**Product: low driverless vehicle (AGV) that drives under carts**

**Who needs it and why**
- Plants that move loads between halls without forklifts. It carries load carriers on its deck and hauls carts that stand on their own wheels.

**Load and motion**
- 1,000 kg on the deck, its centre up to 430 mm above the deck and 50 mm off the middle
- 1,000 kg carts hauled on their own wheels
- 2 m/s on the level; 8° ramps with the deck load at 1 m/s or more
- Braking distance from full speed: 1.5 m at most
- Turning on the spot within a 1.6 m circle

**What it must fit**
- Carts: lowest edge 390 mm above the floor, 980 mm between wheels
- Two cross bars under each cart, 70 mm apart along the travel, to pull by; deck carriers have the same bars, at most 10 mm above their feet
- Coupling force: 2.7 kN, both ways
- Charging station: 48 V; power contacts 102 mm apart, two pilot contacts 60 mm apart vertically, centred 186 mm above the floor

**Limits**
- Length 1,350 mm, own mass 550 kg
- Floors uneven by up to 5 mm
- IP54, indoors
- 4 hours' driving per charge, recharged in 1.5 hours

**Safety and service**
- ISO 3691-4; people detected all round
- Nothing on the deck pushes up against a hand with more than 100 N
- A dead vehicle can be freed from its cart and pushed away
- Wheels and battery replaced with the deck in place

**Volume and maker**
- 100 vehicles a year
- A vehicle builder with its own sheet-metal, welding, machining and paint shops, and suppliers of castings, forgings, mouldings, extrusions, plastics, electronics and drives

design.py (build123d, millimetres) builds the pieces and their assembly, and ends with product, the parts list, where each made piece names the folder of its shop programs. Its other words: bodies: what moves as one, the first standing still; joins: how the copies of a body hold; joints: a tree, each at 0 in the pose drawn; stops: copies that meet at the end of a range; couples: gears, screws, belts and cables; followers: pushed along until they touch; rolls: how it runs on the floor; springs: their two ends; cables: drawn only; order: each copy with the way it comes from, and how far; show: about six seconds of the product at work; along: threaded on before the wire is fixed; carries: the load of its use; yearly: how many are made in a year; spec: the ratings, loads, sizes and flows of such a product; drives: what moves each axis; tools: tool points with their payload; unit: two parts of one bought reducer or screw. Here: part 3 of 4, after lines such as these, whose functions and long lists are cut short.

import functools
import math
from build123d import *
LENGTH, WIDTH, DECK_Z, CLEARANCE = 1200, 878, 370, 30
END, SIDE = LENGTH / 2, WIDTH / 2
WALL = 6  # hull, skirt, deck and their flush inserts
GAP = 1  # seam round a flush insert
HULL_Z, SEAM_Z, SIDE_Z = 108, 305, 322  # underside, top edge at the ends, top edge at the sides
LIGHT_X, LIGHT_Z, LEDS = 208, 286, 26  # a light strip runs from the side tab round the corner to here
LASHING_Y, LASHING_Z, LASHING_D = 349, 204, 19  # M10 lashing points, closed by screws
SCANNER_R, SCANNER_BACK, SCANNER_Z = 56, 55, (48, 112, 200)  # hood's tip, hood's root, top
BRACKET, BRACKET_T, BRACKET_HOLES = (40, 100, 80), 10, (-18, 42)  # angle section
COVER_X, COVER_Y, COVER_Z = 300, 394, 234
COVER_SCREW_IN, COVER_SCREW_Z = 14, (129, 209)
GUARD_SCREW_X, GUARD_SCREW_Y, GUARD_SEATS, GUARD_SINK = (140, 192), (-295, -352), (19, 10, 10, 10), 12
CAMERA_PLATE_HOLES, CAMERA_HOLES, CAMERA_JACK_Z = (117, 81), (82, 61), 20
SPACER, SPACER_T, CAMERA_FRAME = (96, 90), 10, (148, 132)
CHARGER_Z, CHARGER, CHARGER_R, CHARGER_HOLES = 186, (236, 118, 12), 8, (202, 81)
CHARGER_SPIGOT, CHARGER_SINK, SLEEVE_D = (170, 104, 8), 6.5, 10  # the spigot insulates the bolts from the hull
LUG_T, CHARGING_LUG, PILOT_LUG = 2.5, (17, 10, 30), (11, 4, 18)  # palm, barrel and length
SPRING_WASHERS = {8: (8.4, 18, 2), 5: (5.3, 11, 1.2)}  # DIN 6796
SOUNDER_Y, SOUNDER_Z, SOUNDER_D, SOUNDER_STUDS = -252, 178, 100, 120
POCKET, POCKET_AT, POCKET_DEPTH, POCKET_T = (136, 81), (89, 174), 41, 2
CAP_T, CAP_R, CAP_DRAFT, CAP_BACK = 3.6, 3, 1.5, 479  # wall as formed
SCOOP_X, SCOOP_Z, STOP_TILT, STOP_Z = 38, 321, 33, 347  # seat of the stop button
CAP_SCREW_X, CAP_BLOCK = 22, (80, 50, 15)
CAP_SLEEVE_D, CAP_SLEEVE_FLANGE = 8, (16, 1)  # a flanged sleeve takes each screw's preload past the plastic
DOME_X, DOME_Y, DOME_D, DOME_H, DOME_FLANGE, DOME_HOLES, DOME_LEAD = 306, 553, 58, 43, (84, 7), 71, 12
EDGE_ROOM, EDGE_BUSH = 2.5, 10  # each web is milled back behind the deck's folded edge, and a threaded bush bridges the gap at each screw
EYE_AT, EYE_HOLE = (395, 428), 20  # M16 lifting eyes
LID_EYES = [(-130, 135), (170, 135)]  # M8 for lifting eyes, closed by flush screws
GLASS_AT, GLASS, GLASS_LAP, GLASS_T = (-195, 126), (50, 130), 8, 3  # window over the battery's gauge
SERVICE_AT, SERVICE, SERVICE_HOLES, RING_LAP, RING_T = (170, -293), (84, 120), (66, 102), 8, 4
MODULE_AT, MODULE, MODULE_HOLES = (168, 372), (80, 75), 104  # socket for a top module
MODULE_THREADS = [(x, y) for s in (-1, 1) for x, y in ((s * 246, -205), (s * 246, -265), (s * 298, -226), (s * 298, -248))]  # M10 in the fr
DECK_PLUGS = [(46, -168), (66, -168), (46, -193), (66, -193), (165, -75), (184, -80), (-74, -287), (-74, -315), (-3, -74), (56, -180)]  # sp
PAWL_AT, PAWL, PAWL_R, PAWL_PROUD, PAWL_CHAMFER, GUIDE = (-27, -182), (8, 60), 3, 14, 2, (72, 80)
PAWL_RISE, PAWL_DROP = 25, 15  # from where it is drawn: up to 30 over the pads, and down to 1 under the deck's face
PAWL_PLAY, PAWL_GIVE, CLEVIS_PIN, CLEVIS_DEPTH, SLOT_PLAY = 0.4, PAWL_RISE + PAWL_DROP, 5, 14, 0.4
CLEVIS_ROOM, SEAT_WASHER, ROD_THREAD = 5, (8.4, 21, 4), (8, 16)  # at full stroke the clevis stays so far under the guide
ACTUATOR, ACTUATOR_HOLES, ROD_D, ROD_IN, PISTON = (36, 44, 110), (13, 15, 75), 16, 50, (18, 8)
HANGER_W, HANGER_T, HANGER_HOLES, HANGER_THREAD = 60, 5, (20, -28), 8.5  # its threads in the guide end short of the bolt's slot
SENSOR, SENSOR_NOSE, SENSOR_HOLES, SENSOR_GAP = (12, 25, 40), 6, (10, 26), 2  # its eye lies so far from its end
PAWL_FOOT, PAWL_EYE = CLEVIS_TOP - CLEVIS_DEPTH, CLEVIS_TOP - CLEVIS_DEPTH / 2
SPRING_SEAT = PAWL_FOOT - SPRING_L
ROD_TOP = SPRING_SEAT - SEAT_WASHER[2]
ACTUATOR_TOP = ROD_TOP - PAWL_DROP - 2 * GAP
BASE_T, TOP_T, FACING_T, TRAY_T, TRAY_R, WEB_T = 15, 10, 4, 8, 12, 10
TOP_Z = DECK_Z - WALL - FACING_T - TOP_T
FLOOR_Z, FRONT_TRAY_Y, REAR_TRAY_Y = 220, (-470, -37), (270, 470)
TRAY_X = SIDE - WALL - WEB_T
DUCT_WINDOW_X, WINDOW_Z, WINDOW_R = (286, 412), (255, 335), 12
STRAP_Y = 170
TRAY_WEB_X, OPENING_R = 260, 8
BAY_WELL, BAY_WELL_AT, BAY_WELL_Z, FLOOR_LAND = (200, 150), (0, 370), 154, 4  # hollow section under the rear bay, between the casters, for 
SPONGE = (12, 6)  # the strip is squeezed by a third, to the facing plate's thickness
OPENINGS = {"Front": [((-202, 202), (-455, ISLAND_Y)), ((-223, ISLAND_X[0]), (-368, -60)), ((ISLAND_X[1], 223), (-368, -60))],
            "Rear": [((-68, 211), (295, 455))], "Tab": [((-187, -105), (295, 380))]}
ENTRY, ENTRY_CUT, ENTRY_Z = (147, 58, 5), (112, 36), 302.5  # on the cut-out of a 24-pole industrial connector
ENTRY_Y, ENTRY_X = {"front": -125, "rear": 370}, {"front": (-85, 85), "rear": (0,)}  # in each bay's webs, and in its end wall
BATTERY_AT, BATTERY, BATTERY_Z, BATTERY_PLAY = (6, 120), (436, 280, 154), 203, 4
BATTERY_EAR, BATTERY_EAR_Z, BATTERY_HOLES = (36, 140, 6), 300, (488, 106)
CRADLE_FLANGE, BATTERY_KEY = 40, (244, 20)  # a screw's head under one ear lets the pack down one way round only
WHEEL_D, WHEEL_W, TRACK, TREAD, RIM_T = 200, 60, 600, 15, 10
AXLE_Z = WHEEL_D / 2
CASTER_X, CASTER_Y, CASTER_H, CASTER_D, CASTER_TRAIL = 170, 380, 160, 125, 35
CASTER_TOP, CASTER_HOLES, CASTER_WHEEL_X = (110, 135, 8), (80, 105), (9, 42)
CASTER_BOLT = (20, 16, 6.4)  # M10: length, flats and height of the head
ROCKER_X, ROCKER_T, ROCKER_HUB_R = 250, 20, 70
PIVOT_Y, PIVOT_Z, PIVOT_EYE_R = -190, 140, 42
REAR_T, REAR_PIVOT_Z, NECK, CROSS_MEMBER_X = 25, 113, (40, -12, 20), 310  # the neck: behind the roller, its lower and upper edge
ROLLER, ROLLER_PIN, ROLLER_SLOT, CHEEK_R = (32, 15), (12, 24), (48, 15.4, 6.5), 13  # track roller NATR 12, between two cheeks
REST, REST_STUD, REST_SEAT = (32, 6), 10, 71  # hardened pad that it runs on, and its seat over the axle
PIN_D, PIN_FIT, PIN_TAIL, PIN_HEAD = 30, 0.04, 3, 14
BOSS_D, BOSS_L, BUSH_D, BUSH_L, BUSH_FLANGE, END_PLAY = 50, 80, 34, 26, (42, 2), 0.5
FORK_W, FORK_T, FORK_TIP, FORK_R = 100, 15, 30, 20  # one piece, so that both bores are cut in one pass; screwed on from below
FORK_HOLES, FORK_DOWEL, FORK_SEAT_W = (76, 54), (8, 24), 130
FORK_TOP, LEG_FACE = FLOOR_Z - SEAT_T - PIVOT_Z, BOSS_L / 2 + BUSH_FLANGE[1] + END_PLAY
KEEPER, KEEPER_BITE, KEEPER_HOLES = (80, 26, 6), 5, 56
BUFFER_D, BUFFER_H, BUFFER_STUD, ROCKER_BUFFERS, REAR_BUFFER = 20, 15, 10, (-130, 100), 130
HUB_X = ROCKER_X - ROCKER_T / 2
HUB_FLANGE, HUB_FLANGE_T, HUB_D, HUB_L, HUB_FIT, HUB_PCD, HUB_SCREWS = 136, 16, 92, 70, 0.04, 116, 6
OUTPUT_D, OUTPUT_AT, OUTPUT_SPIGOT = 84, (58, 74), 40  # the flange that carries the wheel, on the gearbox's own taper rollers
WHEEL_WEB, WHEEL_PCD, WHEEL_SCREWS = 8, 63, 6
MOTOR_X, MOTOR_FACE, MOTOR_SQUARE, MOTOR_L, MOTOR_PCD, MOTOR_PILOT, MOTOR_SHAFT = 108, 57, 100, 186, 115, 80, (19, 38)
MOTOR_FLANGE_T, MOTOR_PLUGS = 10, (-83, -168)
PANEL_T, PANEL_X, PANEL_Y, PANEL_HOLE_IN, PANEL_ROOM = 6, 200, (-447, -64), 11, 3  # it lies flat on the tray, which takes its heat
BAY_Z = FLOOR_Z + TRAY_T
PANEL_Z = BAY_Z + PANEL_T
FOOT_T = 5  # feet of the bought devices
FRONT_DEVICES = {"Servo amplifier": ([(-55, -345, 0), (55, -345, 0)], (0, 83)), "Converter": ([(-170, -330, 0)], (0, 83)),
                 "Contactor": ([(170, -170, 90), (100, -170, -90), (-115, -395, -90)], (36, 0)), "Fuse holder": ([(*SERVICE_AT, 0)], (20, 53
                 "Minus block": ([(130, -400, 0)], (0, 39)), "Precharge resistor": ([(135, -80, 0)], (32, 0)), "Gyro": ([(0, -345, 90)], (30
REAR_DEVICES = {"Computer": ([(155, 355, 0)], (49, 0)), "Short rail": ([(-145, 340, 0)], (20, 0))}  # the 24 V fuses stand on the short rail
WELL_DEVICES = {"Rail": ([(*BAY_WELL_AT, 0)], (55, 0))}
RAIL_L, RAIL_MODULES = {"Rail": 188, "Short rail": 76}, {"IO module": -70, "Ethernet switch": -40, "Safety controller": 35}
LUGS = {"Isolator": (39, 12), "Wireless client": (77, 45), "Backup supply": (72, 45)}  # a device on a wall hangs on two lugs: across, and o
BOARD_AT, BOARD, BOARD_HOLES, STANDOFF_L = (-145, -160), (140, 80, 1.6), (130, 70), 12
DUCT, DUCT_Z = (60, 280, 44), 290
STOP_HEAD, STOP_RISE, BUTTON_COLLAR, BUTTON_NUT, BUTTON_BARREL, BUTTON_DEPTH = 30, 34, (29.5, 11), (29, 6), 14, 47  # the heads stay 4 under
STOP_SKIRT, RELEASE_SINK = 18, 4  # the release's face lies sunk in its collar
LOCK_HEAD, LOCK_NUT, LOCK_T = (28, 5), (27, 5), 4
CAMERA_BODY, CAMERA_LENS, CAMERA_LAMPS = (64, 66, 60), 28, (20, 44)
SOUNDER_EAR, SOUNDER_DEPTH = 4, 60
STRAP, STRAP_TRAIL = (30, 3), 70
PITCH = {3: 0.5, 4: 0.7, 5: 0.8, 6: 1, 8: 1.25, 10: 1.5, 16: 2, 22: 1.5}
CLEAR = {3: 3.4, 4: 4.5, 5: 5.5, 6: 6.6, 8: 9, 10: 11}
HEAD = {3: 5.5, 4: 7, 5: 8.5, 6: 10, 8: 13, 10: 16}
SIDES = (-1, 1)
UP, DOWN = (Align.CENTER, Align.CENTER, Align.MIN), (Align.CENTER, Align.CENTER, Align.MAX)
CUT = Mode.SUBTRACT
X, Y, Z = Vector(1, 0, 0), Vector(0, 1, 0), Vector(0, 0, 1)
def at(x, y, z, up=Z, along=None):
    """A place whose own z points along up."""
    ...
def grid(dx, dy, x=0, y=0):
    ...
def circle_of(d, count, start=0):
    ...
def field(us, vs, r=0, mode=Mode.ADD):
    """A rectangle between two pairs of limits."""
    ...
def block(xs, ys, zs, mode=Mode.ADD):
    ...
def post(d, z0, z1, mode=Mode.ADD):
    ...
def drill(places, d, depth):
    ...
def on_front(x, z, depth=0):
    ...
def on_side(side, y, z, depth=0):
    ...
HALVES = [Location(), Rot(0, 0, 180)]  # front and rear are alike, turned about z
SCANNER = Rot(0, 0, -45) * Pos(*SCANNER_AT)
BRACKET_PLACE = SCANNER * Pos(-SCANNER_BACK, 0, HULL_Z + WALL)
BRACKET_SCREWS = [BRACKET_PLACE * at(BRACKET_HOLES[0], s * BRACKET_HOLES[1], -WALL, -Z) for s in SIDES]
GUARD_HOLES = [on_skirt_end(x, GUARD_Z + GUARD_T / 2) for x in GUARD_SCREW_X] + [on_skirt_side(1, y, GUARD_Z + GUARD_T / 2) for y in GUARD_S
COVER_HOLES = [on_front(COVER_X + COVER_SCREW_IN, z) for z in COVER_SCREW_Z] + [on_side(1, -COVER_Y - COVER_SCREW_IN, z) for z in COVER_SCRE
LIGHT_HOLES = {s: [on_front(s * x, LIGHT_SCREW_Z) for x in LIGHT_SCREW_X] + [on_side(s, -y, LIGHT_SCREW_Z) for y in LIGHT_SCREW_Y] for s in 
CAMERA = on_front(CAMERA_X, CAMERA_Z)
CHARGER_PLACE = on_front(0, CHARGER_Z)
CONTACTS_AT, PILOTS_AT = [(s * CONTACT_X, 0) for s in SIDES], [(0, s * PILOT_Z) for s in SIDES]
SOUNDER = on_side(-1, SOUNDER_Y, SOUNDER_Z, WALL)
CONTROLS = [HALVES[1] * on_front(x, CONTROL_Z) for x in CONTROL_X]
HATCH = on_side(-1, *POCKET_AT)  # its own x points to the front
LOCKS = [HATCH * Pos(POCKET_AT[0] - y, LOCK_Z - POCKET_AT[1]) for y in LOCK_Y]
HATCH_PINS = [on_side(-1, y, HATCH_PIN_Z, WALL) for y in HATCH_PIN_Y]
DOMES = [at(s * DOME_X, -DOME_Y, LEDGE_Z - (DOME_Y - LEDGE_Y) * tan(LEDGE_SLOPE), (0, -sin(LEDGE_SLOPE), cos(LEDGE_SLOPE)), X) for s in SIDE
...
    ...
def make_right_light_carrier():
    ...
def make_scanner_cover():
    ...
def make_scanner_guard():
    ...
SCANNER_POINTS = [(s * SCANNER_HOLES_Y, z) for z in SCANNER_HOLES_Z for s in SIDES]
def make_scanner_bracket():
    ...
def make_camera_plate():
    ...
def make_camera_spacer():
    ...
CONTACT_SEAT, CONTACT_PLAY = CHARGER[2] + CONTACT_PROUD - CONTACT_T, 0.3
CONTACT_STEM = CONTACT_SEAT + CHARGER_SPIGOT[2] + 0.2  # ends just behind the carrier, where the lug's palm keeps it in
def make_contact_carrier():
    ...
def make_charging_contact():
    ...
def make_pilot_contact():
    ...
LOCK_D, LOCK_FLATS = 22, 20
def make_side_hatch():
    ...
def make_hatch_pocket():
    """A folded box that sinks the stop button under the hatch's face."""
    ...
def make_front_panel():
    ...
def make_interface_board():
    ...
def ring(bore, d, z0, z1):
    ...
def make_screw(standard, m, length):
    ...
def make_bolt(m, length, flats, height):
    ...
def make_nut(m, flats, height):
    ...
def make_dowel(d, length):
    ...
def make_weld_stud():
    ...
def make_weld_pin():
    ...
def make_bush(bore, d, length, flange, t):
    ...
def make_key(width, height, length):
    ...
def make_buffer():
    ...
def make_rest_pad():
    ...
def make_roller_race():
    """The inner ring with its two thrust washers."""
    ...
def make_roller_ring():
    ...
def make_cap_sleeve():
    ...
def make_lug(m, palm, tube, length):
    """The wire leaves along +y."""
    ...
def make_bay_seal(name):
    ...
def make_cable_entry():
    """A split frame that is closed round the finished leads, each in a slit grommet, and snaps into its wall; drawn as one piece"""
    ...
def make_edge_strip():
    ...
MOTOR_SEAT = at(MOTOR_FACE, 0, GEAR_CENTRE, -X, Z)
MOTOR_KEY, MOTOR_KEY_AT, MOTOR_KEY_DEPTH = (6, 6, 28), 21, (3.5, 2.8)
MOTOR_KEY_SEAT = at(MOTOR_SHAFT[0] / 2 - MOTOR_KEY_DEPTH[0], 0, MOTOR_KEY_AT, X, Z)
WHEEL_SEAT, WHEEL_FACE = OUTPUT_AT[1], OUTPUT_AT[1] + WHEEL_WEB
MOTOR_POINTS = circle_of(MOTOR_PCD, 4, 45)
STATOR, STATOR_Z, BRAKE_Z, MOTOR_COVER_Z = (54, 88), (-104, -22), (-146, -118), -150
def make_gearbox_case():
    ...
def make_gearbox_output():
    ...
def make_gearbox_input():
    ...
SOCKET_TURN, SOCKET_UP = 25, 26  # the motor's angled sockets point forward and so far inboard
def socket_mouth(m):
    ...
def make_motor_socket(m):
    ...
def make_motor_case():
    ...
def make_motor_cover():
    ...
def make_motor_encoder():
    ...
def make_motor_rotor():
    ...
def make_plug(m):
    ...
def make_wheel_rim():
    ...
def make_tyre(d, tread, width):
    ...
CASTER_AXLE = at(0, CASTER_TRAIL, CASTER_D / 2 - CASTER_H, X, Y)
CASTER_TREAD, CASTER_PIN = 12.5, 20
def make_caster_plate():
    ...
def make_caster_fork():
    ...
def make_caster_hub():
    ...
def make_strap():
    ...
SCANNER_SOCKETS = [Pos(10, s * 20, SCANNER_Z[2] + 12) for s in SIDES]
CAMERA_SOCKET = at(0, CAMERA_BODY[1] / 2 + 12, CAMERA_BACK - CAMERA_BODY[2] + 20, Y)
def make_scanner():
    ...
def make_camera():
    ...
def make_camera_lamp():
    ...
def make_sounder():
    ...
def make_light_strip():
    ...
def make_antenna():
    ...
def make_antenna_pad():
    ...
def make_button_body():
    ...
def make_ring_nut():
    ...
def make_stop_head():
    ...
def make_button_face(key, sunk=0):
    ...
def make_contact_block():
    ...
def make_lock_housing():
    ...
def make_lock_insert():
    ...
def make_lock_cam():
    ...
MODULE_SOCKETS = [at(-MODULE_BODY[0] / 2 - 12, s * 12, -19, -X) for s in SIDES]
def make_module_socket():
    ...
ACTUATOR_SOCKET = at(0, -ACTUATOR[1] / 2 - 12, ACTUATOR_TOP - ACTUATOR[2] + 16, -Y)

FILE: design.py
def make_pawl_actuator():
    with BuildPart() as actuator:
        with BuildSketch(Plane.XY.offset(ACTUATOR_TOP)):
            RectangleRounded(*ACTUATOR[:2], 3)
        extrude(amount=-ACTUATOR[2])
        with Locations(ACTUATOR_SOCKET):
            Cylinder(6, 12, align=DOWN)
        post(ROD_D + 0.2, ACTUATOR_TOP - ROD_IN, ACTUATOR_TOP, CUT)
        post(PISTON[0] + 0.2, ACTUATOR_TOP - ROD_IN - PAWL_DROP, ACTUATOR_TOP - ROD_IN + PISTON[1] + PAWL_RISE, CUT)
        drill(on_hanger(ACTUATOR_POINTS), 5, 9)
    return actuator.part


def make_actuator_rod():
    with BuildPart() as rod:
        post(PISTON[0], ACTUATOR_TOP - ROD_IN, ACTUATOR_TOP - ROD_IN + PISTON[1])
        post(ROD_D, ACTUATOR_TOP - ROD_IN, ROD_TOP)
        post(ROD_THREAD[0], ROD_TOP, ROD_TOP + ROD_THREAD[1])
    return rod.part


SENSOR_THREADS = [at(SENSOR[0] / 2, 0, -down, X) for down in SENSOR_HOLES]


def make_pawl_sensor():
    """Its eye lies at z = 0 and looks along -x; its lead leaves downward."""
    with BuildPart() as sensor:
        with BuildSketch(Plane.XY.offset(SENSOR_NOSE)):
            RectangleRounded(*SENSOR[:2], 2)
        extrude(amount=-SENSOR[2])
        drill(SENSOR_THREADS, 3, 8)
    return sensor.part


# ======== Battery and switchgear

BATTERY_PLUG = (52, 24, 36)
BATTERY_SOCKET = at(-BATTERY[0] / 2 - BATTERY_PLUG[1] / 2 - 4, 0, BATTERY_EAR_Z - BATTERY_Z + BATTERY_EAR[2] + 12, Z, Y)


def make_battery():
    w, l, h = BATTERY
    ear = BATTERY_EAR_Z - BATTERY_Z
    with BuildPart() as battery:
        with BuildSketch():
            RectangleRounded(w, l, 6)
        extrude(amount=h)
        chamfer(battery.edges().group_by(Axis.Z)[0], 5)
        with BuildSketch(Plane.XY.offset(ear)):
            RectangleRounded(w + 2 * BATTERY_EAR[0], BATTERY_EAR[1], 6)
        extrude(amount=BATTERY_EAR[2])
        with BuildSketch(Plane.XY.offset(h)):
            for s in SIDES:
                field((s * 110, s * 150), (-60, 60), 10)
        extrude(amount=-28, mode=CUT)
        for s in SIDES:  # lifting bars
            block((s * 124, s * 136), (-60, 60), (h - 10, h))
        block((6 - w / 2, 26 - w / 2), (-45, 55), (h, h + 2))  # charge gauge
        with Locations(BATTERY_SOCKET):
            Box(BATTERY_PLUG[0] + 8, BATTERY_PLUG[1] + 8, 12, align=DOWN)
            Box(*BATTERY_PLUG[:2], 10, align=DOWN, mode=CUT)
        drill(level(grid(*BATTERY_HOLES), ear + BATTERY_EAR[2]), CLEAR[6], BATTERY_EAR[2])
        drill(level([BATTERY_KEY], ear + BATTERY_EAR[2]), HEAD[6] + 2 * GAP, BATTERY_EAR[2])
    return battery.part


def make_battery_plug():
    w, h, length = BATTERY_PLUG
    with BuildPart() as plug:
        with Locations((0, 0, -10)):
            Box(w, h + 0.08, length, align=UP)  # gripped by the socket's contact springs
        chamfer(plug.edges().group_by(Axis.Z)[0], 1)
    return plug.part


def on_top(z, xs, ys, names, d=5):
    return dict(zip(names.split(), [(Pos(x, y, z + 6), d) for y in ys for x in xs]))


def on_face(way, names, d, *points):
    return {name: (at(*point, way), d) for name, point in zip(names.split(), points)}


RJ45 = 30  # a plug with its boot stands so far out of the switch; the ports lie 15 apart
# Each device: the size of its case, and its terminals with the thickest cable that they take
DEVICES = {
    "Servo amplifier": ((60, 150, 70), {**on_face(-Y, "u v w", 9, *[(x, -75, 76) for x in (-15, 0, 15)]), **on_top(70, (-15, 15), (60,), "minus plus", 7),
                                        **on_top(70, (-15, 15), (-30,), "brake encoder", 7), **on_top(70, (-20, 0, 20), (-5, 15), "enable speed logic bus_in bus_out"),
                                        **on_top(70, (-10, 10), (35,), "release_in release_out")}),
    "Converter": ((50, 150, 43), {**on_top(43, (-15, 15), (-60, -30), "plus minus left right"), **on_top(43, (-15, 15), (60,), "rail board", 7)}),
    "Contactor": ((52, 52, 56), {**on_face(-X, "in", 10, (-26, 0, 61)), **on_face(X, "out", 10, (26, 0, 61)), **on_top(56, (0,), (-15,), "coil")}),
    "Fuse holder": ((56, 92, 110), {**on_face(Y, "in out", 10, (-14, 52, 76), (0, 52, 61)), **on_face(-X, "feed charge", 10, (-34, 18, 61), (-34, 37, 29)),
                                    **on_face(-X, "left right", 7, (-34, 8, 101), (-34, -7, 101)),
                                    **on_face(-Y, "converter resistor_in resistor_out", 4, *[(x, -52, 101) for x in (0, 10, 20)])}),
    "Minus block": ((44, 62, 56), {**on_face(Y, "battery", 10, (0, 31, 61)), **on_face(-Y, "charge", 10, (0, -31, 61)), **on_top(56, (-15, 0, 15), (0,), "right left tap", 7)}),
    "Precharge resistor": ((48, 30, 30), on_top(30, (-15, 0, 15), (0,), "coil in out")),
    "Gyro": ((44, 40, 23), on_top(23, (0,), (0,), "bus")),
    "Isolator": ((62, 62, 56), on_face(-Y, "in out", 10, (-15, -37, 45), (15, -37, 45))),
    "Computer": ((84, 112, 40), on_face(Y, "supply io lan battery bus", 5, *[(x, 62, 22) for x in (-30, -15, 0, 15, 30)][::-1])),
    "Safety controller": ((113, 100, 121), on_top(121, (-50, -30, -10, 10, 30, 50), (-40, -20, 20, 40),
                                                  "front_stop left_speed pawl_up pawl_down first_coil front_scanner side_stop lan supply pawl right_speed brakes "
                                                  "charge_coil left_enable reset release module second_coil rear_scanner right_enable key rear_stop")),
    "IO module": ((22.5, 100, 114), on_top(114, (0,), (-35, 0, 35), "supply bus board", 7)),
    "Ethernet switch": ((30, 120, 95), on_top(95 + RJ45 - 6, (0,), range(-45, 46, 15), "supply front_scanner safety computer camera wireless rear_scanner", 9)),
    "Wireless client": ((140, 110, 45), on_top(45, (-50, -25, 25, 50), (35, 10), "antenna_3 antenna_2 antenna_1 antenna_4 lan supply")),
    "Terminal row": ((66, 72, 57), on_top(57, (-25, -10, 10, 25), (-30, 30), "feed safety switch io backup wireless module computer", 4)),
    "Backup supply": ((130, 110, 70), on_top(70, (25, 50), (10,), "key supply", 7))}
RAIL = (35, 27, 7.5, 1)  # EN 60715: over the flanges, over the hat, height, sheet


def make_device(name):
    (w, l, h), terminals = DEVICES[name]
    feet = {**FRONT_DEVICES, **REAR_DEVICES}.get(name)
    with BuildPart() as device:
        with BuildSketch():
            RectangleRounded(w, l, 10 if name == "Contactor" else 2)
        extrude(amount=h)
        if name in ("Servo amplifier", "Converter", "Computer"):  # cooling ribs
            with Locations(*[(s * w / 2, 0, z) for s in SIDES for z in range(12, h - 6, 7)]):
                Box(10, l, 4, mode=CUT)
        if name == "Fuse holder":  # its lid, over the links
            with BuildSketch(Plane.XY.offset(h)):
                RectangleRounded(w - 8, l - 8, 10)
            extrude(amount=4)
        if name == "Isolator":
            post(44, h, h + 8)
            block((-6, 6), (-22, 22), (h, h + 24))
        if feet:
            dx, dy = feet[1]
            with BuildSketch():
                RectangleRounded(2 * dx + 14 if dx else 30, 2 * dy + 14 if dy else 18, 3)
            extrude(amount=FOOT_T)
            drill([Pos(s * dx, s * dy, FOOT_T) for s in SIDES], CLEAR[4], FOOT_T)
        elif name in LUGS:
            dx, dy = LUGS[name]
            with BuildSketch():
                field((-dx - 7, dx + 7), (dy - 9, dy + 9), 3)
            extrude(amount=FOOT_T)
            drill([Pos(s * dx, dy, FOOT_T) for s in SIDES], CLEAR[4], FOOT_T)
        else:  # it clips onto a rail from above; the clip's hooks are left out
            block((-w, w), (-RAIL[0] / 2, RAIL[0] / 2), (0, RAIL[2]), CUT)
            block((-w, w), (-l, l), (0, 2), CUT)
        if name == "Terminal row":  # the levers that hold its fuses
            with Locations((0, 0, h)):
                with GridLocations(w / 8, 0, 8, 1):
                    Box(w / 8 - 1, l / 2, 6, align=UP)
        for place, d in terminals.values():
            with Locations(place):
                Box(d + 4, d + 4, RJ45 if name == "Ethernet switch" else 7, align=DOWN)
    return device.part


def make_rail(name):
    (over, hat, h, t), (places, (dx, dy)) = RAIL, {**REAR_DEVICES, **WELL_DEVICES}[name]
    with BuildPart() as rail:
        with BuildSketch(Plane.YZ):
            field((-hat / 2, hat / 2), (0, h))
            field((-over / 2, over / 2), (h - t, h))
            field((t - hat / 2, hat / 2 - t), (t, h), mode=CUT)
        extrude(amount=RAIL_L[name] / 2, both=True)
        drill([Pos(s * dx, s * dy, t) for s in SIDES], CLEAR[4], t)
    return rail.part


def make_duct():
    w, length, h = DUCT
    with BuildPart() as duct:
        block((0, w), (-length / 2, length / 2), (0, h))
        block((1.5, w - 1.5), (-length, length), (1.5, h - 1.5), CUT)
        with Locations(*[(w / 2, y, 0) for y in range(20 - length // 2, length // 2, 40)]):
            Box(w - 16, 8, 3 * h, mode=CUT)
    return duct.part


# ======== Where each copy stands

def each(frames, *places):
    return [frame * place for frame in frames for place in places]


ROCKERS = [at(s * ROCKER_X, PIVOT_Y, PIVOT_Z, X, Y) for s in SIDES]
REAR_ROCKERS = [at(s * REAR_X, -PIVOT_Y, REAR_PIVOT_Z, X, Y) for s in SIDES]
PIVOTS = [at(*rocker.position, -s * X, -s * Y) for s, rocker in zip(2 * SIDES, ROCKERS + REAR_ROCKERS)]  # z toward the keeper, y up
ROLLERS = each(REAR_ROCKERS, Pos(*ROLLER_AT))
HUBS = [at(s * HUB_X, 0, AXLE_Z, s * X, -Y) for s in SIDES]
MOTORS = [at(s * MOTOR_X, -MOTOR_FACE, AXLE_Z, Y, -X) for s in SIDES]
MOTOR_SOCKETS = [[Pos(s * MOTOR_X, y - MOTOR_FACE, AXLE_Z + MOTOR_SQUARE / 2) * Rot(0, 0, -90 - s * SOCKET_TURN) for s in SIDES] for y in MOTOR_PLUGS]
CASTERS = level(grid(2 * CASTER_X, 2 * CASTER_Y), CASTER_H)
FLIP = Rot(0, 180, 0)
COVER_MID = sum(COVER_SCREW_Z) / 2
CONTROL_NAMES = ("Key switch", "Reset button", "Release button")
STOPS = each(HALVES, STOP_SEAT) + [HATCH * Pos(0, 0, -WALL - POCKET_DEPTH)]
ENTRIES = [at(s * (TRAY_WEB_X - TRAY_T / 2), y, ENTRY_Z, -s * X, Y) for y in ENTRY_Y.values() for s in SIDES] + \
          [at(x, y - s * TRAY_T, ENTRY_Z, -s * Y, X) for s, y, xs in zip(SIDES, (FRONT_TRAY_Y[0], REAR_TRAY_Y[1]), ENTRY_X.values()) for x in xs]
TRAY_WALLS = [y - s * TRAY_T / 2 for ys in (FRONT_TRAY_Y, REAR_TRAY_Y) for s, y in zip(SIDES, ys)]
BOARD_Z = PANEL_Z - PANEL_T + STANDOFF_L
BATTERY_PLACE = Pos(*BATTERY_AT, BATTERY_Z)
UNDER_DECK = DECK_Z - WALL

LUGS_AT = [CHARGER_PLACE * at(x, y, CONTACT_SEAT - CONTACT_STEM, -Z, -X) for x, y in CONTACTS_AT + PILOTS_AT]
DOME_SCREWS = each(each(HALVES, *DOMES), *[Pos(0, s * DOME_HOLES / 2) for s in SIDES])
LIGHT_MID = Pos(0, 0, (LIGHT_Z + SEAM_Z) / 2)

PLACES = {
    "Base plate": [Pos(0, 0, CLEARANCE)], "Skirt": HALVES, "Waist plate": [Pos(0, 0, HULL_Z)], "Front hull": HALVES[:1], "Rear hull": HALVES[1:],
    "Left web": [Pos(-TRAY_X - WEB_T / 2, 0)], "Right web": [Pos(TRAY_X + WEB_T / 2, 0)], "Front tray": [Location()], "Rear tray": [Location()],
    "Front tray web": [Pos(s * TRAY_WEB_X, 0) for s in SIDES], "Rear tray web": [Pos(s * TRAY_WEB_X, 0) for s in SIDES],
    "Battery tray": [Pos(BATTERY_AT[0], 0)], "Top plate": [Pos(0, 0, TOP_Z)], "Facing plate": [Pos(0, 0, TOP_Z + TOP_T)],
    "Lifting socket": level(grid(2 * EYE_AT[0], 2 * EYE_AT[1]), TOP_Z), "Fork seat": each(PIVOTS[:2], at(0, FORK_TOP, 0, Y, X)),
    "Cross member": [Pos(0, -PIVOT_Y, REAR_PIVOT_Z + FORK_TOP)], "Pawl well": [Pos(*PAWL_AT, BAY_Z)], **{name: [Pos(*BAY_WELL_AT, BAY_WELL_Z)] for name in ("Bay well", "Well floor")},
    "Camera frame": [CAMERA * Pos(0, 0, -WALL)], "Cap block": each(HALVES, Pos(0, WALL + CAP_BLOCK[2] / 2 - END, SCOOP_Z - CAP_T)),
    "Cover strip": each(HALVES, on_front(COVER_X + COVER_SCREW_IN, COVER_MID, 1.5 * WALL), on_side(1, -COVER_Y - COVER_SCREW_IN, COVER_MID, 1.5 * WALL) * HALVES[1]),
    "Weld stud": [SOUNDER * at(s * SOUNDER_STUDS / 2, 0, 0, -Z) for s in SIDES],
    "Lashing screw": each(HALVES, *[on_side(-1, s * LASHING_Y, LASHING_Z, WALL) for s in SIDES]),

    "Rocker": ROCKERS, "Rear rocker": REAR_ROCKERS, "Pivot boss": PIVOTS, "Pivot pin": PIVOTS, "Keeper": each(PIVOTS, Pos(0, 0, PIN_SEAT)),
    "Caster seat": [caster * turn for caster, turn in zip(CASTERS, 2 * HALVES[::-1])], "Rest pad": each(ROCKERS, at(*REST_AT, 0, Y)),
    "Roller race": ROLLERS, "Roller ring": ROLLERS, "Roller pin": each(ROLLERS, Pos(0, 0, -ROLLER_PIN[1] / 2)),
    "Pivot bush": each(PIVOTS, Pos(0, 0, BOSS_L / 2), FLIP * Pos(0, 0, BOSS_L / 2)), "Keeper screw": each(PIVOTS, *level(KEEPER_POINTS, PIN_SEAT + KEEPER[2])),
    "Pivot fork": PIVOTS, "Fork screw": each(PIVOTS, *[at(x, FORK_TOP - FORK_T, z, -Y) for x, z in FORK_POINTS]),
    "Fork dowel": each(PIVOTS, *[at(x, FORK_TOP - FORK_T, z, Y) for x, z in DOWEL_POINTS]),
    "Buffer": each(ROCKERS, *[at(*seat, 0, Y) for seat in ROCKER_SEATS]) + each(REAR_ROCKERS, at(*REAR_SEAT, 0, Y)),
    "Caster plate": CASTERS, "Caster fork": CASTERS, "Caster hub": each(CASTERS, CASTER_AXLE),
    "Caster tyre": each(CASTERS, *[CASTER_AXLE * Pos(0, 0, s * sum(CASTER_WHEEL_X) / 2) for s in SIDES]),
    "Caster screw": each(CASTERS, *[at(x, y, -CASTER_TOP[2], -Z) for x, y in grid(*CASTER_HOLES)]),

    "Wheel rim": HUBS, "Wheel tyre": each(HUBS, Pos(0, 0, WHEEL_AT)), "Wheel screw": each(HUBS, *level(circle_of(WHEEL_PCD, WHEEL_SCREWS), WHEEL_FACE)),
    "Gearbox case": HUBS, "Gearbox output": HUBS, "Gearbox input": MOTORS,
    "Hub screw": each(HUBS, *level(circle_of(HUB_PCD, HUB_SCREWS), ROCKER_T)),
    "Motor case": MOTORS, "Motor cover": MOTORS, "Power socket": MOTOR_SOCKETS[0], "Encoder socket": MOTOR_SOCKETS[1],
    "Motor stator": MOTORS, "Motor rotor": MOTORS, "Motor brake": MOTORS, "Motor encoder": MOTORS,
    "Motor key": each(MOTORS, MOTOR_KEY_SEAT),
    "Motor screw": each(MOTORS, *[at(x, y, -MOTOR_FLANGE_T, -Z) for x, y in MOTOR_POINTS]),
    "Motor plug": each(MOTOR_SOCKETS[0], socket_mouth(40)),
    "Signal plug": each(MOTOR_SOCKETS[1], socket_mouth(12)) + each(each(HALVES, SCANNER), *SCANNER_SOCKETS) + [CAMERA * CAMERA_SOCKET, LATCH * ACTUATOR_SOCKET]
    + each([Pos(*MODULE_AT, UNDER_DECK)], *MODULE_SOCKETS),
    "Antistatic strap": [Pos(0, STRAP_Y, CLEARANCE)], "Strap screw": [at(0, STRAP_Y, CLEARANCE - STRAP[1], -Z)],

    "Deck": [Location()], "Deck hatch": [Pos(0, 0, DECK_Z)], "Hatch window": [Pos(*GLASS_AT, UNDER_DECK)], "Hatch screw": level(LID_POINTS, DECK_Z),
    "Service cover": [Pos(*SERVICE_AT, DECK_Z)], "Service ring": [Pos(*SERVICE_AT, UNDER_DECK)], "Service screw": level(grid(*SERVICE_HOLES, *SERVICE_AT), DECK_Z),
    "Pad": PADS, "Pad insert": PADS, "Pad screw": level(PAD_POINTS, DECK_Z + PAD_INSERT_T), "Edge screw": EDGE_HOLES,
    "Deck plug": level(DECK_PLUGS, DECK_Z), "Hatch plug": level(LID_EYES, DECK_Z),
    "Module socket": [Pos(*MODULE_AT, UNDER_DECK)], "Insert screw": level(MODULE_POINTS, DECK_Z), "Module plug": level(MODULE_THREADS, TOP_Z + TOP_T),
    "Service gasket": [Pos(*SERVICE_AT, UNDER_DECK)], "Edge bush": each(EDGE_HOLES, Pos(0, 0, -WALL)),
    **{f"{name} seal": [Pos(0, 0, TOP_Z + TOP_T)] for name in OPENINGS},

    **{name: [LATCH] for name in ("Pawl guide", "Pawl", "Pawl clevis", "Pawl actuator", "Actuator rod", "Actuator hanger")}, "Guide screw": level(GUIDE_POINTS, UNDER_DECK),
    "Clevis pin": [LATCH * at(-ROD_D / 2, 0, PAWL_EYE, X)], "Hanger screw": each([LATCH], *on_hanger(HANGER_POINTS + ACTUATOR_POINTS, HANGER_T)),
    "Pawl spring": [LATCH * Pos(0, 0, SPRING_SEAT)], "Seat washer": [LATCH * Pos(0, 0, ROD_TOP)],
    "Pawl sensor": [LATCH * Pos((PAWL[0] + SENSOR[0]) / 2 + SENSOR_GAP, y, z) for y, z in SENSORS_AT],
    "Sensor screw": each([LATCH], *on_hanger(SENSOR_POINTS, HANGER_T)),

    "Left cap carrier": HALVES, "Right cap carrier": HALVES, "Shelf screw": each(HALVES, *level(SHELF_POINTS[-1] + SHELF_POINTS[1], UNDER_DECK)),
    "Cap sleeve": each(HALVES, *CAP_SCREWS), "Cap screw": each(each(HALVES, *CAP_SCREWS), Pos(0, 0, CAP_SLEEVE_FLANGE[1])),
    "End cap": HALVES, "Antenna": each(HALVES, *DOMES), "Antenna pad": each(HALVES, *DOMES),
    "Antenna screw": each(DOME_SCREWS, Pos(0, 0, DOME_FLANGE[1])), "Antenna nut": each(DOME_SCREWS[::2], FLIP * Pos(0, 0, CAP_T)),
    "Left light carrier": HALVES, "Right light carrier": HALVES, "Light screw": each(HALVES, *LIGHT_HOLES[-1], *LIGHT_HOLES[1]),
    "Light strip": each(HALVES, LIGHT_MID * FLIP * LIGHT_MID.inverse(), Location()),
    "Stop body": STOPS, "Stop head": STOPS, "Stop contacts": STOPS, "Stop nut": [stop * FLIP * Pos(0, 0, t) for stop, t in zip(STOPS, (CAP_T, CAP_T, POCKET_T))],
    **{f"{name} {part}": [place * shift] for name, place in zip(CONTROL_NAMES, CONTROLS)
       for part, shift in (("body", Location()), ("face", Location()), ("contacts", Location()), ("nut", FLIP * Pos(0, 0, WALL)))},

    "Scanner": each(HALVES, SCANNER), "Scanner bracket": each(HALVES, BRACKET_PLACE), "Bracket screw": each(HALVES, *BRACKET_SCREWS),
    "Scanner screw": each(each(HALVES, SCANNER), *[at(-SCANNER_BACK - BRACKET_T, y, z, -X) for y, z in SCANNER_POINTS]),
    "Scanner cover": HALVES, "Cover screw": each(HALVES, *COVER_HOLES), "Scanner guard": HALVES,
    "Long guard screw": each(HALVES, GUARD_HOLES[0] * Pos(0, 0, GUARD_SEATS[0])),
    "Guard screw": each(HALVES, *[hole * Pos(0, 0, seat) for hole, seat in zip(GUARD_HOLES[1:], GUARD_SEATS[1:])]),

    "Camera plate": [CAMERA], "Camera spacer": [CAMERA * Pos(0, 0, -WALL)], "Camera": [CAMERA], "Camera lamp": each([CAMERA], *level(grid(*CAMERA_LAMPS), -WALL - SPACER_T)),
    "Camera screw": each([CAMERA], *level(grid(*CAMERA_HOLES), 0)), "Plate screw": each([CAMERA], *level(grid(*CAMERA_PLATE_HOLES), 0)),
    "Contact carrier": [CHARGER_PLACE], "Carrier screw": each([CHARGER_PLACE], *level(grid(*CHARGER_HOLES), CHARGER[2] - CHARGER_SINK)),
    "Carrier sleeve": each([CHARGER_PLACE], *level(grid(*CHARGER_HOLES), 0)),
    "Charging contact": each([CHARGER_PLACE], *level(CONTACTS_AT, CONTACT_SEAT)), "Pilot contact": each([CHARGER_PLACE], *level(PILOTS_AT, CONTACT_SEAT)),
    "Charging lug": LUGS_AT[:2], "Pilot lug": LUGS_AT[2:], "Contact washer": each(LUGS_AT[:2], Pos(0, 0, LUG_T)), "Pilot washer": each(LUGS_AT[2:], Pos(0, 0, LUG_T)),
    "Contact bolt": each(LUGS_AT[:2], Pos(0, 0, LUG_T + SPRING_WASHERS[8][2])), "Pilot bolt": each(LUGS_AT[2:], Pos(0, 0, LUG_T + SPRING_WASHERS[5][2])),
    "Sounder": [SOUNDER], "Sounder nut": [SOUNDER * at(s * SOUNDER_STUDS / 2, 0, -SOUNDER_EAR, -Z) for s in SIDES],
    "Side hatch": [HATCH], "Hatch pocket": [HATCH * Pos(0, 0, -WALL)], "Lock housing": LOCKS, "Lock insert": LOCKS, "Lock cam": LOCKS,
    "Hatch pin": each(HATCH_PINS, FLIP), "Lock nut": each(LOCKS, FLIP * Pos(0, 0, WALL)),

    "Battery": [BATTERY_PLACE], "Battery plug": [BATTERY_PLACE * BATTERY_SOCKET], "Battery screw": level(grid(*BATTERY_HOLES, *BATTERY_AT), BATTERY_EAR_Z + BATTERY_EAR[2]),
    "Key screw": [Pos(*BATTERY_AT, BATTERY_EAR_Z) * Pos(*BATTERY_KEY)], "Cable entry": ENTRIES,
    **{name: [place] for name, place in WALL_DEVICES.items()}, "Isolator screw": each(LUG_HOLES["Isolator"], Pos(0, 0, FOOT_T)), "Nose screw": each(NOSE_HOLES, Pos(0, 0, FOOT_T)),
    "Edge strip": [at(s * sum(DUCT_WINDOW_X) / 2, y, sum(WINDOW_Z) / 2, Y, X) for y in TRAY_WALLS for s in SIDES],
    "Wiring duct": [Pos(s * TRAY_X, BATTERY_AT[1], DUCT_Z) * Rot(0, 0, 90 + s * 90) for s in SIDES],
    "Front panel": [Pos(0, 0, PANEL_Z)], "Panel screw": level(PANEL_POINTS, PANEL_Z),
    **{name: [Pos(x, y, z) * Rot(0, 0, turn) for x, y, turn in places] for devices, z in ((FRONT_DEVICES, PANEL_Z), (REAR_DEVICES, BAY_Z), (WELL_DEVICES, BAY_WELL_Z))
       for name, (places, feet) in devices.items()},
    **{name: [Pos(x, BAY_WELL_AT[1], BAY_WELL_Z)] for name, x in RAIL_MODULES.items()}, "Terminal row": [Pos(*REAR_DEVICES["Short rail"][0][0][:2], BAY_Z)],
    "Device screw": level(device_points(FRONT_DEVICES), PANEL_Z + FOOT_T), "Computer screw": level(device_points(REAR_DEVICES)[:2], BAY_Z + FOOT_T),
    "Rail screw": level(device_points(WELL_DEVICES), BAY_WELL_Z + RAIL[3]) + level(device_points(REAR_DEVICES)[2:], BAY_Z + RAIL[3]),
    "Interface board": [Pos(0, 0, BOARD_Z) * BOARD_PLACE], "Standoff": level(STANDOFF_POINTS, PANEL_Z - PANEL_T),
    "Board screw": level(STANDOFF_POINTS, BOARD_Z + BOARD[2])}

SCREWS = {"Lashing screw": ("ISO7380", 10, 10), "Keeper screw": ("ISO4762", 8, 16), "Wheel screw": ("ISO4762", 8, 20),
          "Hub screw": ("ISO4762", 10, 35), "Motor screw": ("ISO4762", 8, 20), "Strap screw": ("ISO7380", 6, 12), "Hatch screw": ("ISO10642", 6, 20),
          "Service screw": ("ISO10642", 4, 10), "Pad screw": ("ISO10642", 6, 25), "Edge screw": ("ISO10642", 5, 12), "Deck plug": ("ISO4026", 8, 6),
          "Insert screw": ("ISO10642", 4, 12), "Fork screw": ("ISO4762", 10, 25), "Hanger screw": ("ISO10642", 5, 12), "Cap screw": ("ISO7380", 5, 12),
          "Antenna screw": ("ISO10642", 4, 16), "Light screw": ("ISO10642", 4, 10), "Bracket screw": ("ISO4762", 6, 16), "Scanner screw": ("ISO4762", 5, 20),
          "Cover screw": ("ISO10642", 5, 12), "Long guard screw": ("ISO4762", 6, 25), "Guard screw": ("ISO4762", 6, 16), "Camera screw": ("ISO10642", 4, 25),
          "Plate screw": ("ISO10642", 4, 12), "Carrier screw": ("ISO4762", 6, 12), "Contact bolt": ("ISO4762", 8, 16), "Pilot bolt": ("ISO4762", 5, 12),
          "Battery screw": ("ISO4762", 6, 12), "Isolator screw": ("ISO4762", 4, 10), "Panel screw": ("ISO4762", 6, 12), "Device screw": ("ISO4762", 4, 10),
          "Computer screw": ("ISO4762", 4, 10), "Rail screw": ("ISO4762", 4, 6), "Board screw": ("ISO4762", 3, 6),
          "Guide screw": ("ISO10642", 5, 12), "Module plug": ("ISO4026", 10, 10), "Hatch plug": ("ISO4026", 8, 6), "Key screw": ("ISO4762", 6, 10),
          "Sensor screw": ("ISO10642", 3, 10), "Shelf screw": ("ISO10642", 5, 12), "Nose screw": ("ISO4762", 4, 12)}


def copies(name, part=None):
    part = part or (make_screw(*SCREWS[name]) if name in SCREWS else make_device(name))
    return [place * part for place in PLACES[name]]


if __name__ == "__main__":
    assembly = Compound(children=[
        *copies("Base plate", make_base_plate()),  # Base plate
        *copies("Skirt", make_skirt()),  # Skirt
        *copies("Waist plate", make_waist_plate()),  # Waist plate
        *copies("Front hull", make_front_hull()),  # Front hull
        *copies("Rear hull", make_rear_hull()),  # Rear hull
        *copies("Left web", make_left_web()),  # Left web
        *copies("Right web", make_right_web()),  # Right web
        *copies("Front tray", make_front_tray()),  # Front tray
        *copies("Rear tray", make_rear_tray()),  # Rear tray
        *copies("Front tray web", make_front_tray_web()),  # Front tray web
        *copies("Rear tray web", make_rear_tray_web()),  # Rear tray web
        *copies("Battery tray", make_battery_tray()),  # Battery tray
        *copies("Top plate", make_top_plate()),  # Top plate
        *copies("Facing plate", make_facing_plate()),  # Facing plate
        *copies("Lifting socket", make_lifting_socket()),  # Lifting socket
        *copies("Fork seat", make_fork_seat()),  # Fork seat
        *copies("Cross member", make_cross_member()),  # Cross member
        *copies("Pawl well", make_pawl_well()),  # Pawl well
        *copies("Bay well", make_bay_well()),  # Bay well
        *copies("Well floor", make_well_floor()),  # Well floor
        *copies("Camera frame", make_camera_frame()),  # Camera frame
        *copies("Cap block", make_cap_block()),  # Cap block
        *copies("Cover strip", make_cover_strip()),  # Cover strip
        *copies("Weld stud", make_weld_stud()),  # Weld stud
        *copies("Lashing screw"),  # Lashing screw
        *copies("Rocker", make_rocker()),  # Rocker
        *copies("Rear rocker", make_rear_rocker()),  # Rear rocker
        *copies("Pivot boss", make_pivot_boss()),  # Pivot boss
        *copies("Caster seat", make_caster_seat()),  # Caster seat
        *copies("Pivot fork", make_pivot_fork()),  # Pivot fork
        *copies("Fork dowel", make_dowel(*FORK_DOWEL)),  # Fork dowel
        *copies("Fork screw"),  # Fork screw
        *copies("Pivot pin", make_pivot_pin()),  # Pivot pin
        *copies("Keeper", make_keeper()),  # Keeper
        *copies("Pivot bush", make_bush(PIN_D, BUSH_D, BUSH_L, *BUSH_FLANGE)),  # Pivot bush
        *copies("Keeper screw"),  # Keeper screw
        *copies("Buffer", make_buffer()),  # Buffer
        *copies("Rest pad", make_rest_pad()),  # Rest pad
        *copies("Roller race", make_roller_race()),  # Roller race
        *copies("Roller ring", make_roller_ring()),  # Roller ring
        *copies("Roller pin", make_dowel(*ROLLER_PIN)),  # Roller pin
        *copies("Caster plate", make_caster_plate()),  # Caster plate
        *copies("Caster fork", make_caster_fork()),  # Caster fork
        *copies("Caster hub", make_caster_hub()),  # Caster hub
        *copies("Caster tyre", make_tyre(CASTER_D, CASTER_TREAD, CASTER_WHEEL_X[1] - CASTER_WHEEL_X[0])),  # Caster tyre
        *copies("Caster screw", make_bolt(10, *CASTER_BOLT)),  # Caster screw
        *copies("Wheel rim", make_wheel_rim()),  # Wheel rim
        *copies("Wheel tyre", make_tyre(WHEEL_D, TREAD, WHEEL_W)),  # Wheel tyre
        *copies("Wheel screw"),  # Wheel screw
        *copies("Gearbox case", make_gearbox_case()),  # Gearbox case
        *copies("Gearbox output", make_gearbox_output()),  # Gearbox output
        *copies("Gearbox input", make_gearbox_input()),  # Gearbox input
        *copies("Hub screw"),  # Hub screw
        *copies("Motor case", make_motor_case()),  # Motor case
        *copies("Motor cover", make_motor_cover()),  # Motor cover
        *copies("Power socket", make_motor_socket(40)),  # Power socket
        *copies("Encoder socket", make_motor_socket(12)),  # Encoder socket
        *copies("Motor stator", ring(*STATOR, *STATOR_Z)),  # Motor stator
        *copies("Motor rotor", make_motor_rotor()),  # Motor rotor
        *copies("Motor brake", ring(20.4, STATOR[1], *BRAKE_Z)),  # Motor brake
        *copies("Motor encoder", make_motor_encoder()),  # Motor encoder
        *copies("Motor key", make_key(*MOTOR_KEY)),  # Motor key
        *copies("Motor screw"),  # Motor screw
        *copies("Motor plug", make_plug(40)),  # Motor plug
        *copies("Signal plug", make_plug(12)),  # Signal plug
        *copies("Antistatic strap", make_strap()),  # Antistatic strap
        *copies("Strap screw"),  # Strap screw
        *copies("Deck", make_deck()),  # Deck
        *copies("Deck hatch", make_deck_hatch()),  # Deck hatch
        *copies("Hatch window", make_hatch_window()),  # Hatch window
        *copies("Hatch screw"),  # Hatch screw
        *copies("Hatch plug"),  # Hatch plug
        *copies("Service cover", make_service_cover()),  # Service cover
        *copies("Service ring", make_service_ring()),  # Service ring
        *copies("Service screw"),  # Service screw
        *copies("Pad", make_pad()),  # Pad
        *copies("Pad insert", make_pad_insert()),  # Pad insert
        *copies("Pad screw"),  # Pad screw
        *copies("Edge screw"),  # Edge screw
        *copies("Deck plug"),  # Deck plug
        *copies("Pawl guide", make_pawl_guide()),  # Pawl guide
        *copies("Guide screw"),  # Guide screw
        *copies("Module socket", make_module_socket()),  # Module socket
        *copies("Insert screw"),  # Insert screw
        *copies("Module plug"),  # Module plug
        *copies("Service gasket", make_service_gasket()),  # Service gasket
        *copies("Edge bush", ring(5, EDGE_BUSH, -WEB_T, 0)),  # Edge bush
        *copies("Front seal", make_bay_seal("Front")),  # Front seal
        *copies("Rear seal", make_bay_seal("Rear")),  # Rear seal
        *copies("Tab seal", make_bay_seal("Tab")),  # Tab seal
        *copies("Pawl", make_pawl()),  # Pawl
        *copies("Pawl actuator", make_pawl_actuator()),  # Pawl actuator
        *copies("Actuator rod", make_actuator_rod()),  # Actuator rod
        *copies("Pawl clevis", make_pawl_clevis()),  # Pawl clevis
        *copies("Seat washer", ring(*SEAT_WASHER[:2], 0, SEAT_WASHER[2])),  # Seat washer
        *copies("Pawl spring", make_pawl_spring()),  # Pawl spring
        *copies("Clevis pin", make_dowel(CLEVIS_PIN, ROD_D)),  # Clevis pin
        *copies("Actuator hanger", make_actuator_hanger()),  # Actuator hanger
        *copies("Hanger screw"),  # Hanger screw
        *copies("Pawl sensor", make_pawl_sensor()),  # Pawl sensor
        *copies("Sensor screw"),  # Sensor screw
        *copies("Left cap carrier", make_left_cap_carrier()),  # Left cap carrier
        *copies("Right cap carrier", make_right_cap_carrier()),  # Right cap carrier
        *copies("Shelf screw"),  # Shelf screw
        *copies("End cap", make_end_cap()),  # End cap
        *copies("Cap sleeve", make_cap_sleeve()),  # Cap sleeve
        *copies("Cap screw"),  # Cap screw
        *copies("Antenna", make_antenna()),  # Antenna
        *copies("Antenna pad", make_antenna_pad()),  # Antenna pad
        *copies("Antenna screw"),  # Antenna screw
        *copies("Antenna nut", make_nut(4, 7, 5)),  # Antenna nut
        *copies("Left light carrier", make_left_light_carrier()),  # Left light carrier
        *copies("Right light carrier", make_right_light_carrier()),  # Right light carrier
        *copies("Light screw"),  # Light screw
        *copies("Light strip", make_light_strip()),  # Light strip
        *copies("Stop body", make_button_body()),  # Stop body
        *copies("Stop head", make_stop_head()),  # Stop head
        *copies("Stop contacts", make_contact_block()),  # Stop contacts
        *copies("Stop nut", make_ring_nut()),  # Stop nut
        *copies("Key switch body", make_button_body()),  # Key switch body
        *copies("Key switch face", make_button_face(True)),  # Key switch face
        *copies("Key switch contacts", make_contact_block()),  # Key switch contacts
        *copies("Key switch nut", make_ring_nut()),  # Key switch nut
        *copies("Reset button body", make_button_body()),  # Reset button body
        *copies("Reset button face", make_button_face(False)),  # Reset button face
        *copies("Reset button contacts", make_contact_block()),  # Reset button contacts
        *copies("Reset button nut", make_ring_nut()),  # Reset button nut
        *copies("Release button body", make_button_body()),  # Release button body
        *copies("Release button face", make_button_face(False, RELEASE_SINK)),  # Release button face
        *copies("Release button contacts", make_contact_block()),  # Release button contacts
        *copies("Release button nut", make_ring_nut()),  # Release button nut
        *copies("Scanner", make_scanner()),  # Scanner
        *copies("Scanner bracket", make_scanner_bracket()),  # Scanner bracket
        *copies("Bracket screw"),  # Bracket screw
        *copies("Scanner screw"),  # Scanner screw
        *copies("Scanner cover", make_scanner_cover()),  # Scanner cover
        *copies("Cover screw"),  # Cover screw
        *copies("Scanner guard", make_scanner_guard()),  # Scanner guard
        *copies("Long guard screw"),  # Long guard screw

        *copies("Guard screw"),  # Guard screw
        *copies("Camera plate", make_camera_plate()),  # Camera plate
        *copies("Camera spacer", make_camera_spacer()),  # Camera spacer
        *copies("Camera", make_camera()),  # Camera
        *copies("Camera lamp", make_camera_lamp()),  # Camera lamp
        *copies("Camera screw"),  # Camera screw
        *copies("Plate screw"),  # Plate screw
        *copies("Contact carrier", make_contact_carrier()),  # Contact carrier
        *copies("Carrier screw"),  # Carrier screw
        *copies("Carrier sleeve", ring(CLEAR[6], SLEEVE_D + 0.1, 0, CHARGER[2] - CHARGER_SINK)),  # Carrier sleeve
        *copies("Charging contact", make_charging_contact()),  # Charging contact
        *copies("Pilot contact", make_pilot_contact()),  # Pilot contact
        *copies("Charging lug", make_lug(8, *CHARGING_LUG)),  # Charging lug
        *copies("Pilot lug", make_lug(5, *PILOT_LUG)),  # Pilot lug
        *copies("Contact washer", ring(*SPRING_WASHERS[8][:2], 0, SPRING_WASHERS[8][2])),  # Contact washer
        *copies("Pilot washer", ring(*SPRING_WASHERS[5][:2], 0, SPRING_WASHERS[5][2])),  # Pilot washer
        *copies("Contact bolt"),  # Contact bolt
        *copies("Pilot bolt"),  # Pilot bolt
        *copies("Sounder", make_sounder()),  # Sounder
        *copies("Sounder nut", make_nut(5, 8, 6.2)),  # Sounder nut
        *copies("Side hatch", make_side_hatch()),  # Side hatch
        *copies("Hatch pocket", make_hatch_pocket()),  # Hatch pocket
        *copies("Lock housing", make_lock_housing()),  # Lock housing
        *copies("Lock insert", make_lock_insert()),  # Lock insert
        *copies("Lock cam", make_lock_cam()),  # Lock cam
        *copies("Hatch pin", make_weld_pin()),  # Hatch pin
        *copies("Lock nut", make_nut(LOCK_D, *LOCK_NUT)),  # Lock nut
        *copies("Battery", make_battery()),  # Battery
        *copies("Battery plug", make_battery_plug()),  # Battery plug
        *copies("Battery screw"),  # Battery screw
        *copies("Key screw"),  # Key screw
        *copies("Isolator"),  # Isolator
        *copies("Isolator screw"),  # Isolator screw
        *copies("Cable entry", make_cable_entry()),  # Cable entry
        *copies("Edge strip", make_edge_strip()),  # Edge strip
        *copies("Wiring duct", make_duct()),  # Wiring duct
        *copies("Front panel", make_front_panel()),  # Front panel
        *copies("Panel screw"),  # Panel screw
        *copies("Servo amplifier"),  # Servo amplifier
        *copies("Converter"),  # Converter
        *copies("Contactor"),  # Contactor
        *copies("Fuse holder"),  # Fuse holder
        *copies("Minus block"),  # Minus block
        *copies("Precharge resistor"),  # Precharge resistor
        *copies("Gyro"),  # Gyro
        *copies("Computer"),  # Computer
        *copies("Rail", make_rail("Rail")),  # Rail
        *copies("Short rail", make_rail("Short rail")),  # Short rail
        *copies("Safety controller"),  # Safety controller
        *copies("IO module"),  # IO module
        *copies("Ethernet switch"),  # Ethernet switch
        *copies("Wireless client"),  # Wireless client
        *copies("Terminal row"),  # Terminal row
        *copies("Backup supply"),  # Backup supply
        *copies("Device screw"),  # Device screw
        *copies("Computer screw"),  # Computer screw
        *copies("Rail screw"),  # Rail screw
        *copies("Nose screw"),  # Nose screw
        *copies("Interface board", make_interface_board()),  # Interface board
        *copies("Standoff", ring(3, 4.2, 0, STANDOFF_L)),  # Standoff
        *copies("Board screw"),  # Board screw
    ])


# ======== Product

def every(*names):
    return [f"{name}-{k + 1}" for name in names for k in range(len(PLACES[name]))]


def share(k, parts, *names):
    """The k-th of so many equal shares of each piece's copies."""
    return [copy for name in names for i, copy in enumerate(every(name)) if i * parts // len(PLACES[name]) == k]


def place_of(copy):
    name, k = copy.rsplit("-", 1)
    return PLACES[name][int(k) - 1]


def xyz(vector):
    return [round(v, 3) + 0 for v in vector]


def axis_of(copy):
    return Plane(place_of(copy)).z_dir


def thread(male, d, place, length, pitch=None):
    """A thread from a place down along its axis."""
    return {"male": male, "d": d, "pitch": pitch or PITCH[d], "from": xyz(place.position), "to": xyz((place * Pos(0, 0, -length)).position)}


def made(material, finish, *names):
    return {name: {"folder": name.lower().replace(" ", "_"), "material": material, "finish": finish} for name in names}


def bought(what, material, finish, grams, *threads, **more):
    return {"bought": what, "material": material, "finish": finish, "grams": grams, **({"threads": list(threads)} if threads else {}), **more}


YELLOW, GREY, BLACK, DARK, WHITE = "#d6c52a paint", "#a4a4a6 paint", "black plastic", "#2b2d30 paint", "#f2f2ee plastic"
STEEL, FOLDED, LIGHT, ANODISED = "structural steel S355", "mild steel S235", "#c9cbc8 plastic", "#17181a anodised"
MOTOR = "brushless servo motor 48 V, 0.09 Nm/A, 5.2 Nm at 58 A and 2750 rpm (1.5 kW), 5000 rpm at most, 100 flange, IP65, with 6 Nm brake 24 V and safety encoder"
GEARBOX = "bevel-planetary wheel gearbox, ratio 25, 350 Nm, sealed flange output on taper roller bearings for 10 kN of wheel load"
WHEEL = "drive wheel 200 x 60, polyurethane on steel, 900 kg"
CASTER = "twin-wheel swivel castor 125 polyurethane, 160 high, 500 kg"
STOP = "emergency stop button 22 mm, 30 mm head, twist release, 2 NC, 24 V, IP65 front and back"
KEY_SWITCH, RESET = "key switch 22 mm, three positions (release, off, drive), 24 V 6 A, IP65 front and back", "reset push button 22 mm, 1 NO, 24 V, IP65 front and back"
RELEASE = "hold-to-run push button 22 mm, recessed face, 1 NO and 1 NC, 24 V, IP65 front and back"
TRACK_ROLLER = "sealed yoke track roller NATR 12 PP, 12 x 32 x 15"
LOCK, CAMERA_UNIT = "quarter-turn compression cam lock M22, square key, grip adjustable 14 to 18", "code-reading camera 6 W, PoE, with four lamps, IP65"
DOME = "dome antenna 2.4 and 5 GHz, flange 84, with foam pad"
LINEAR, LINEAR_N, LINEAR_SPEED = "linear actuator 24 V 1.5 A, 500 N, 40 stroke, self-locking, with controller and end signals, rod end M8, IP65", 500, 20
BARREL, BARREL_NUT = thread(True, 22, Location(), BUTTON_BARREL), thread(False, 22, Pos(0, 0, BUTTON_NUT[1]), BUTTON_NUT[1])

PIECES = {
    **made(STEEL, YELLOW, "Base plate", "Skirt", "Waist plate", "Front hull", "Rear hull", "Left web", "Right web", "Front tray web", "Rear tray web",
           "Top plate", "Facing plate", "Lifting socket", "Fork seat", "Cross member", "Pawl well", "Bay well", "Well floor", "Camera frame", "Cap block", "Cover strip",
           "Scanner cover", "Scanner guard", "Camera plate", "Side hatch"),
    **made(FOLDED, YELLOW, "Front tray", "Rear tray", "Battery tray", "Hatch pocket"), **made(FOLDED, GREY, "Deck", "Deck hatch", "Service cover", "Service ring"),
    **made(STEEL, DARK, "Rocker", "Rear rocker", "Pivot boss", "Caster seat", "Pivot fork"), **made(FOLDED, "zinc steel", "Keeper", "Actuator hanger", "Left cap carrier", "Right cap carrier"),
    **made("stainless steel 303", "steel", "Pawl clevis"), **made("stainless steel 304", "steel", "Pawl spring"),
    **made(STEEL, YELLOW, "Left light carrier", "Right light carrier"), **made(FOLDED, "blackened steel", "Pad insert"),
    **made("steel C45", "steel", "Pivot pin"), **made("alloy steel 42CrMo4", "blackened steel", "Pawl"),
    **made("aluminium 6061-T6", ANODISED, "Pawl guide"), **made("foam", "black rubber", "Service gasket"),
    **made("TPU", BLACK, "Pad"), **made("acetal (POM)", "#2aa57c plastic", "Contact carrier"), **made("PC", "#16181a plastic", "Hatch window"),
    **made("ABS", "#d6c52a plastic", "End cap"), **made("copper", "copper", "Charging contact", "Pilot contact"),
    **made("aluminium 6063-T6", "aluminium", "Scanner bracket"), **made("aluminium 5052-H32", ANODISED, "Camera spacer"),
    **made("aluminium 5052-H32", "aluminium", "Front panel"), **made("FR4", "green", "Interface board"),
    # Each screw carries a locking and sealing patch to DIN 267-28, which its standard name leaves out
    **{name: {"bought": f"{standard} M{m}x{length}", "finish": "blackened steel" if name == "Cap screw" else "zinc steel"} for name, (standard, m, length) in SCREWS.items()},
    "Caster screw": {"bought": f"ISO4017 M10x{CASTER_BOLT[0]}", "finish": "zinc steel"}, "Fork dowel": {"bought": "ISO2338 8x24"}, "Antenna nut": {"bought": "ISO10511 M4"}, "Sounder nut": {"bought": "ISO7040 M5"},
    "Clevis pin": {"bought": "ISO2338 5x16"}, "Roller pin": {"bought": "ISO2338 12x24"}, "Standoff": {"bought": "STANDOFF M3x12"},
    "Weld stud": bought("weld stud M5 x 12, ISO 13918 PT, steel 4.8, copper plated", "steel", "copper", 2, thread(True, 5, Pos(0, 0, 12), 10)),
    **{f"{name} seal": bought(f"self-adhesive soft EPDM foam sealing strip {w} x {h}, ends bonded", "foam", "black rubber", grams)
       for name, (w, h), grams in (("Front", SPONGE, 19.5), ("Rear", SPONGE, 8.5), ("Tab", SPONGE, 3.5))},
    "Cable entry": bought("split snap-in cable entry frame 147 x 58 with 14 slit grommets, for leads with plugs, cable 3 to 12, IP54", "TPE", LIGHT, 60),
    "Edge strip": bought("self-adhesive edge protection strip for 8 mm plate, EPDM", "rubber", "black rubber", 17),
    "Edge bush": bought("self-adjusting tolerance compensator M10 outside, M5 inside, 10 long; wound in as sold, its screw draws it out against the deck", "steel", "zinc steel", 4.6,
                        thread(True, EDGE_BUSH, Location(), WEB_T), thread(False, 5, Location(), WEB_T)),
    "Contact washer": bought("conical spring washer DIN 6796 8.4 x 18 x 2, pressed flat", "spring steel", "zinc steel", 3.1),
    "Pilot washer": bought("conical spring washer DIN 6796 5.3 x 11 x 1.2, pressed flat", "spring steel", "zinc steel", 0.7),
    "Pivot bush": bought("flanged composite bush 30 x 34 x 26, flange 42", "steel", "bronze", 46),
    "Buffer": bought("polyurethane buffer 20 x 15, stud M6", "rubber", "#c98a2c plastic", 10, thread(True, 6, Location(), BUFFER_STUD)),
    "Rest pad": bought("hardened and ground rest pad 32 x 6, 58 HRC, stud M8", "steel", "blackened steel", 41, thread(True, 8, Location(), REST_STUD)),
    "Roller race": bought(TRACK_ROLLER, "steel", "steel", 18), "Roller ring": bought(TRACK_ROLLER, "steel", "steel", 52),
    "Cap sleeve": bought("flanged steel compression limiter M5, 8 x 3.6, flange 16", "steel", "blackened steel", 2),
    "Caster plate": bought(CASTER, "steel", "zinc steel", 1250), "Caster fork": bought(CASTER, "steel", "zinc steel", 1500),
    "Caster hub": bought(CASTER, "cast iron", DARK, 2400), "Caster tyre": bought(CASTER, "polyurethane", "#8a4a1c plastic", 170),
    "Carrier sleeve": bought("knurled steel compression limiter M6, 10 x 5.5", "steel", "zinc steel", 1.9),
    "Wheel rim": bought(WHEEL, "steel", DARK, 3350), "Wheel tyre": bought(WHEEL, "polyurethane", "#8a4a1c plastic", 620),
    "Gearbox case": bought(GEARBOX, "cast iron", "#3a4f6b paint", 10400, *[thread(False, 10, p, HUB_FLANGE_T) for p in level(circle_of(HUB_PCD, HUB_SCREWS), 0)],
                           *[thread(False, 8, MOTOR_SEAT * Pos(x, y, 12), 12) for x, y in MOTOR_POINTS]),
    "Gearbox output": bought(GEARBOX, "steel", "steel", 2600, *[thread(False, 8, p, WHEEL_SEAT - OUTPUT_AT[0]) for p in level(circle_of(WHEEL_PCD, WHEEL_SCREWS), WHEEL_SEAT)]),
    "Gearbox input": bought(GEARBOX, "steel", "steel", 220), "Motor key": bought("parallel key DIN6885 A 6 x 6 x 28, steel C45", "steel", "steel", 7.5),
    "Motor case": bought(MOTOR, "aluminium", DARK, 1500), "Motor cover": bought(MOTOR, "aluminium", DARK, 290), "Motor stator": bought(MOTOR, "steel", "copper", 2300),
    "Motor rotor": bought(MOTOR, "steel", "steel", 1650), "Motor brake": bought(MOTOR, "steel", "zinc steel", 950), "Motor encoder": bought(MOTOR, "aluminium", BLACK, 150),
    "Power socket": bought(MOTOR, "zinc", "nickel", 260, thread(True, 40, socket_mouth(40), 8, 1.5)),
    "Encoder socket": bought(MOTOR, "zinc", "nickel", 20, thread(True, 12, socket_mouth(12), 8, 1)),
    "Motor plug": bought("keyed circular power plug M40, 75 A contacts for 16 mm2, and two for the brake", "zinc", "nickel", 310, thread(False, 40, Location(), 8, 1.5)),
    "Signal plug": bought("keyed circular plug M12, 8 poles", "brass", "nickel", 18, thread(False, 12, Location(), 8, 1)),
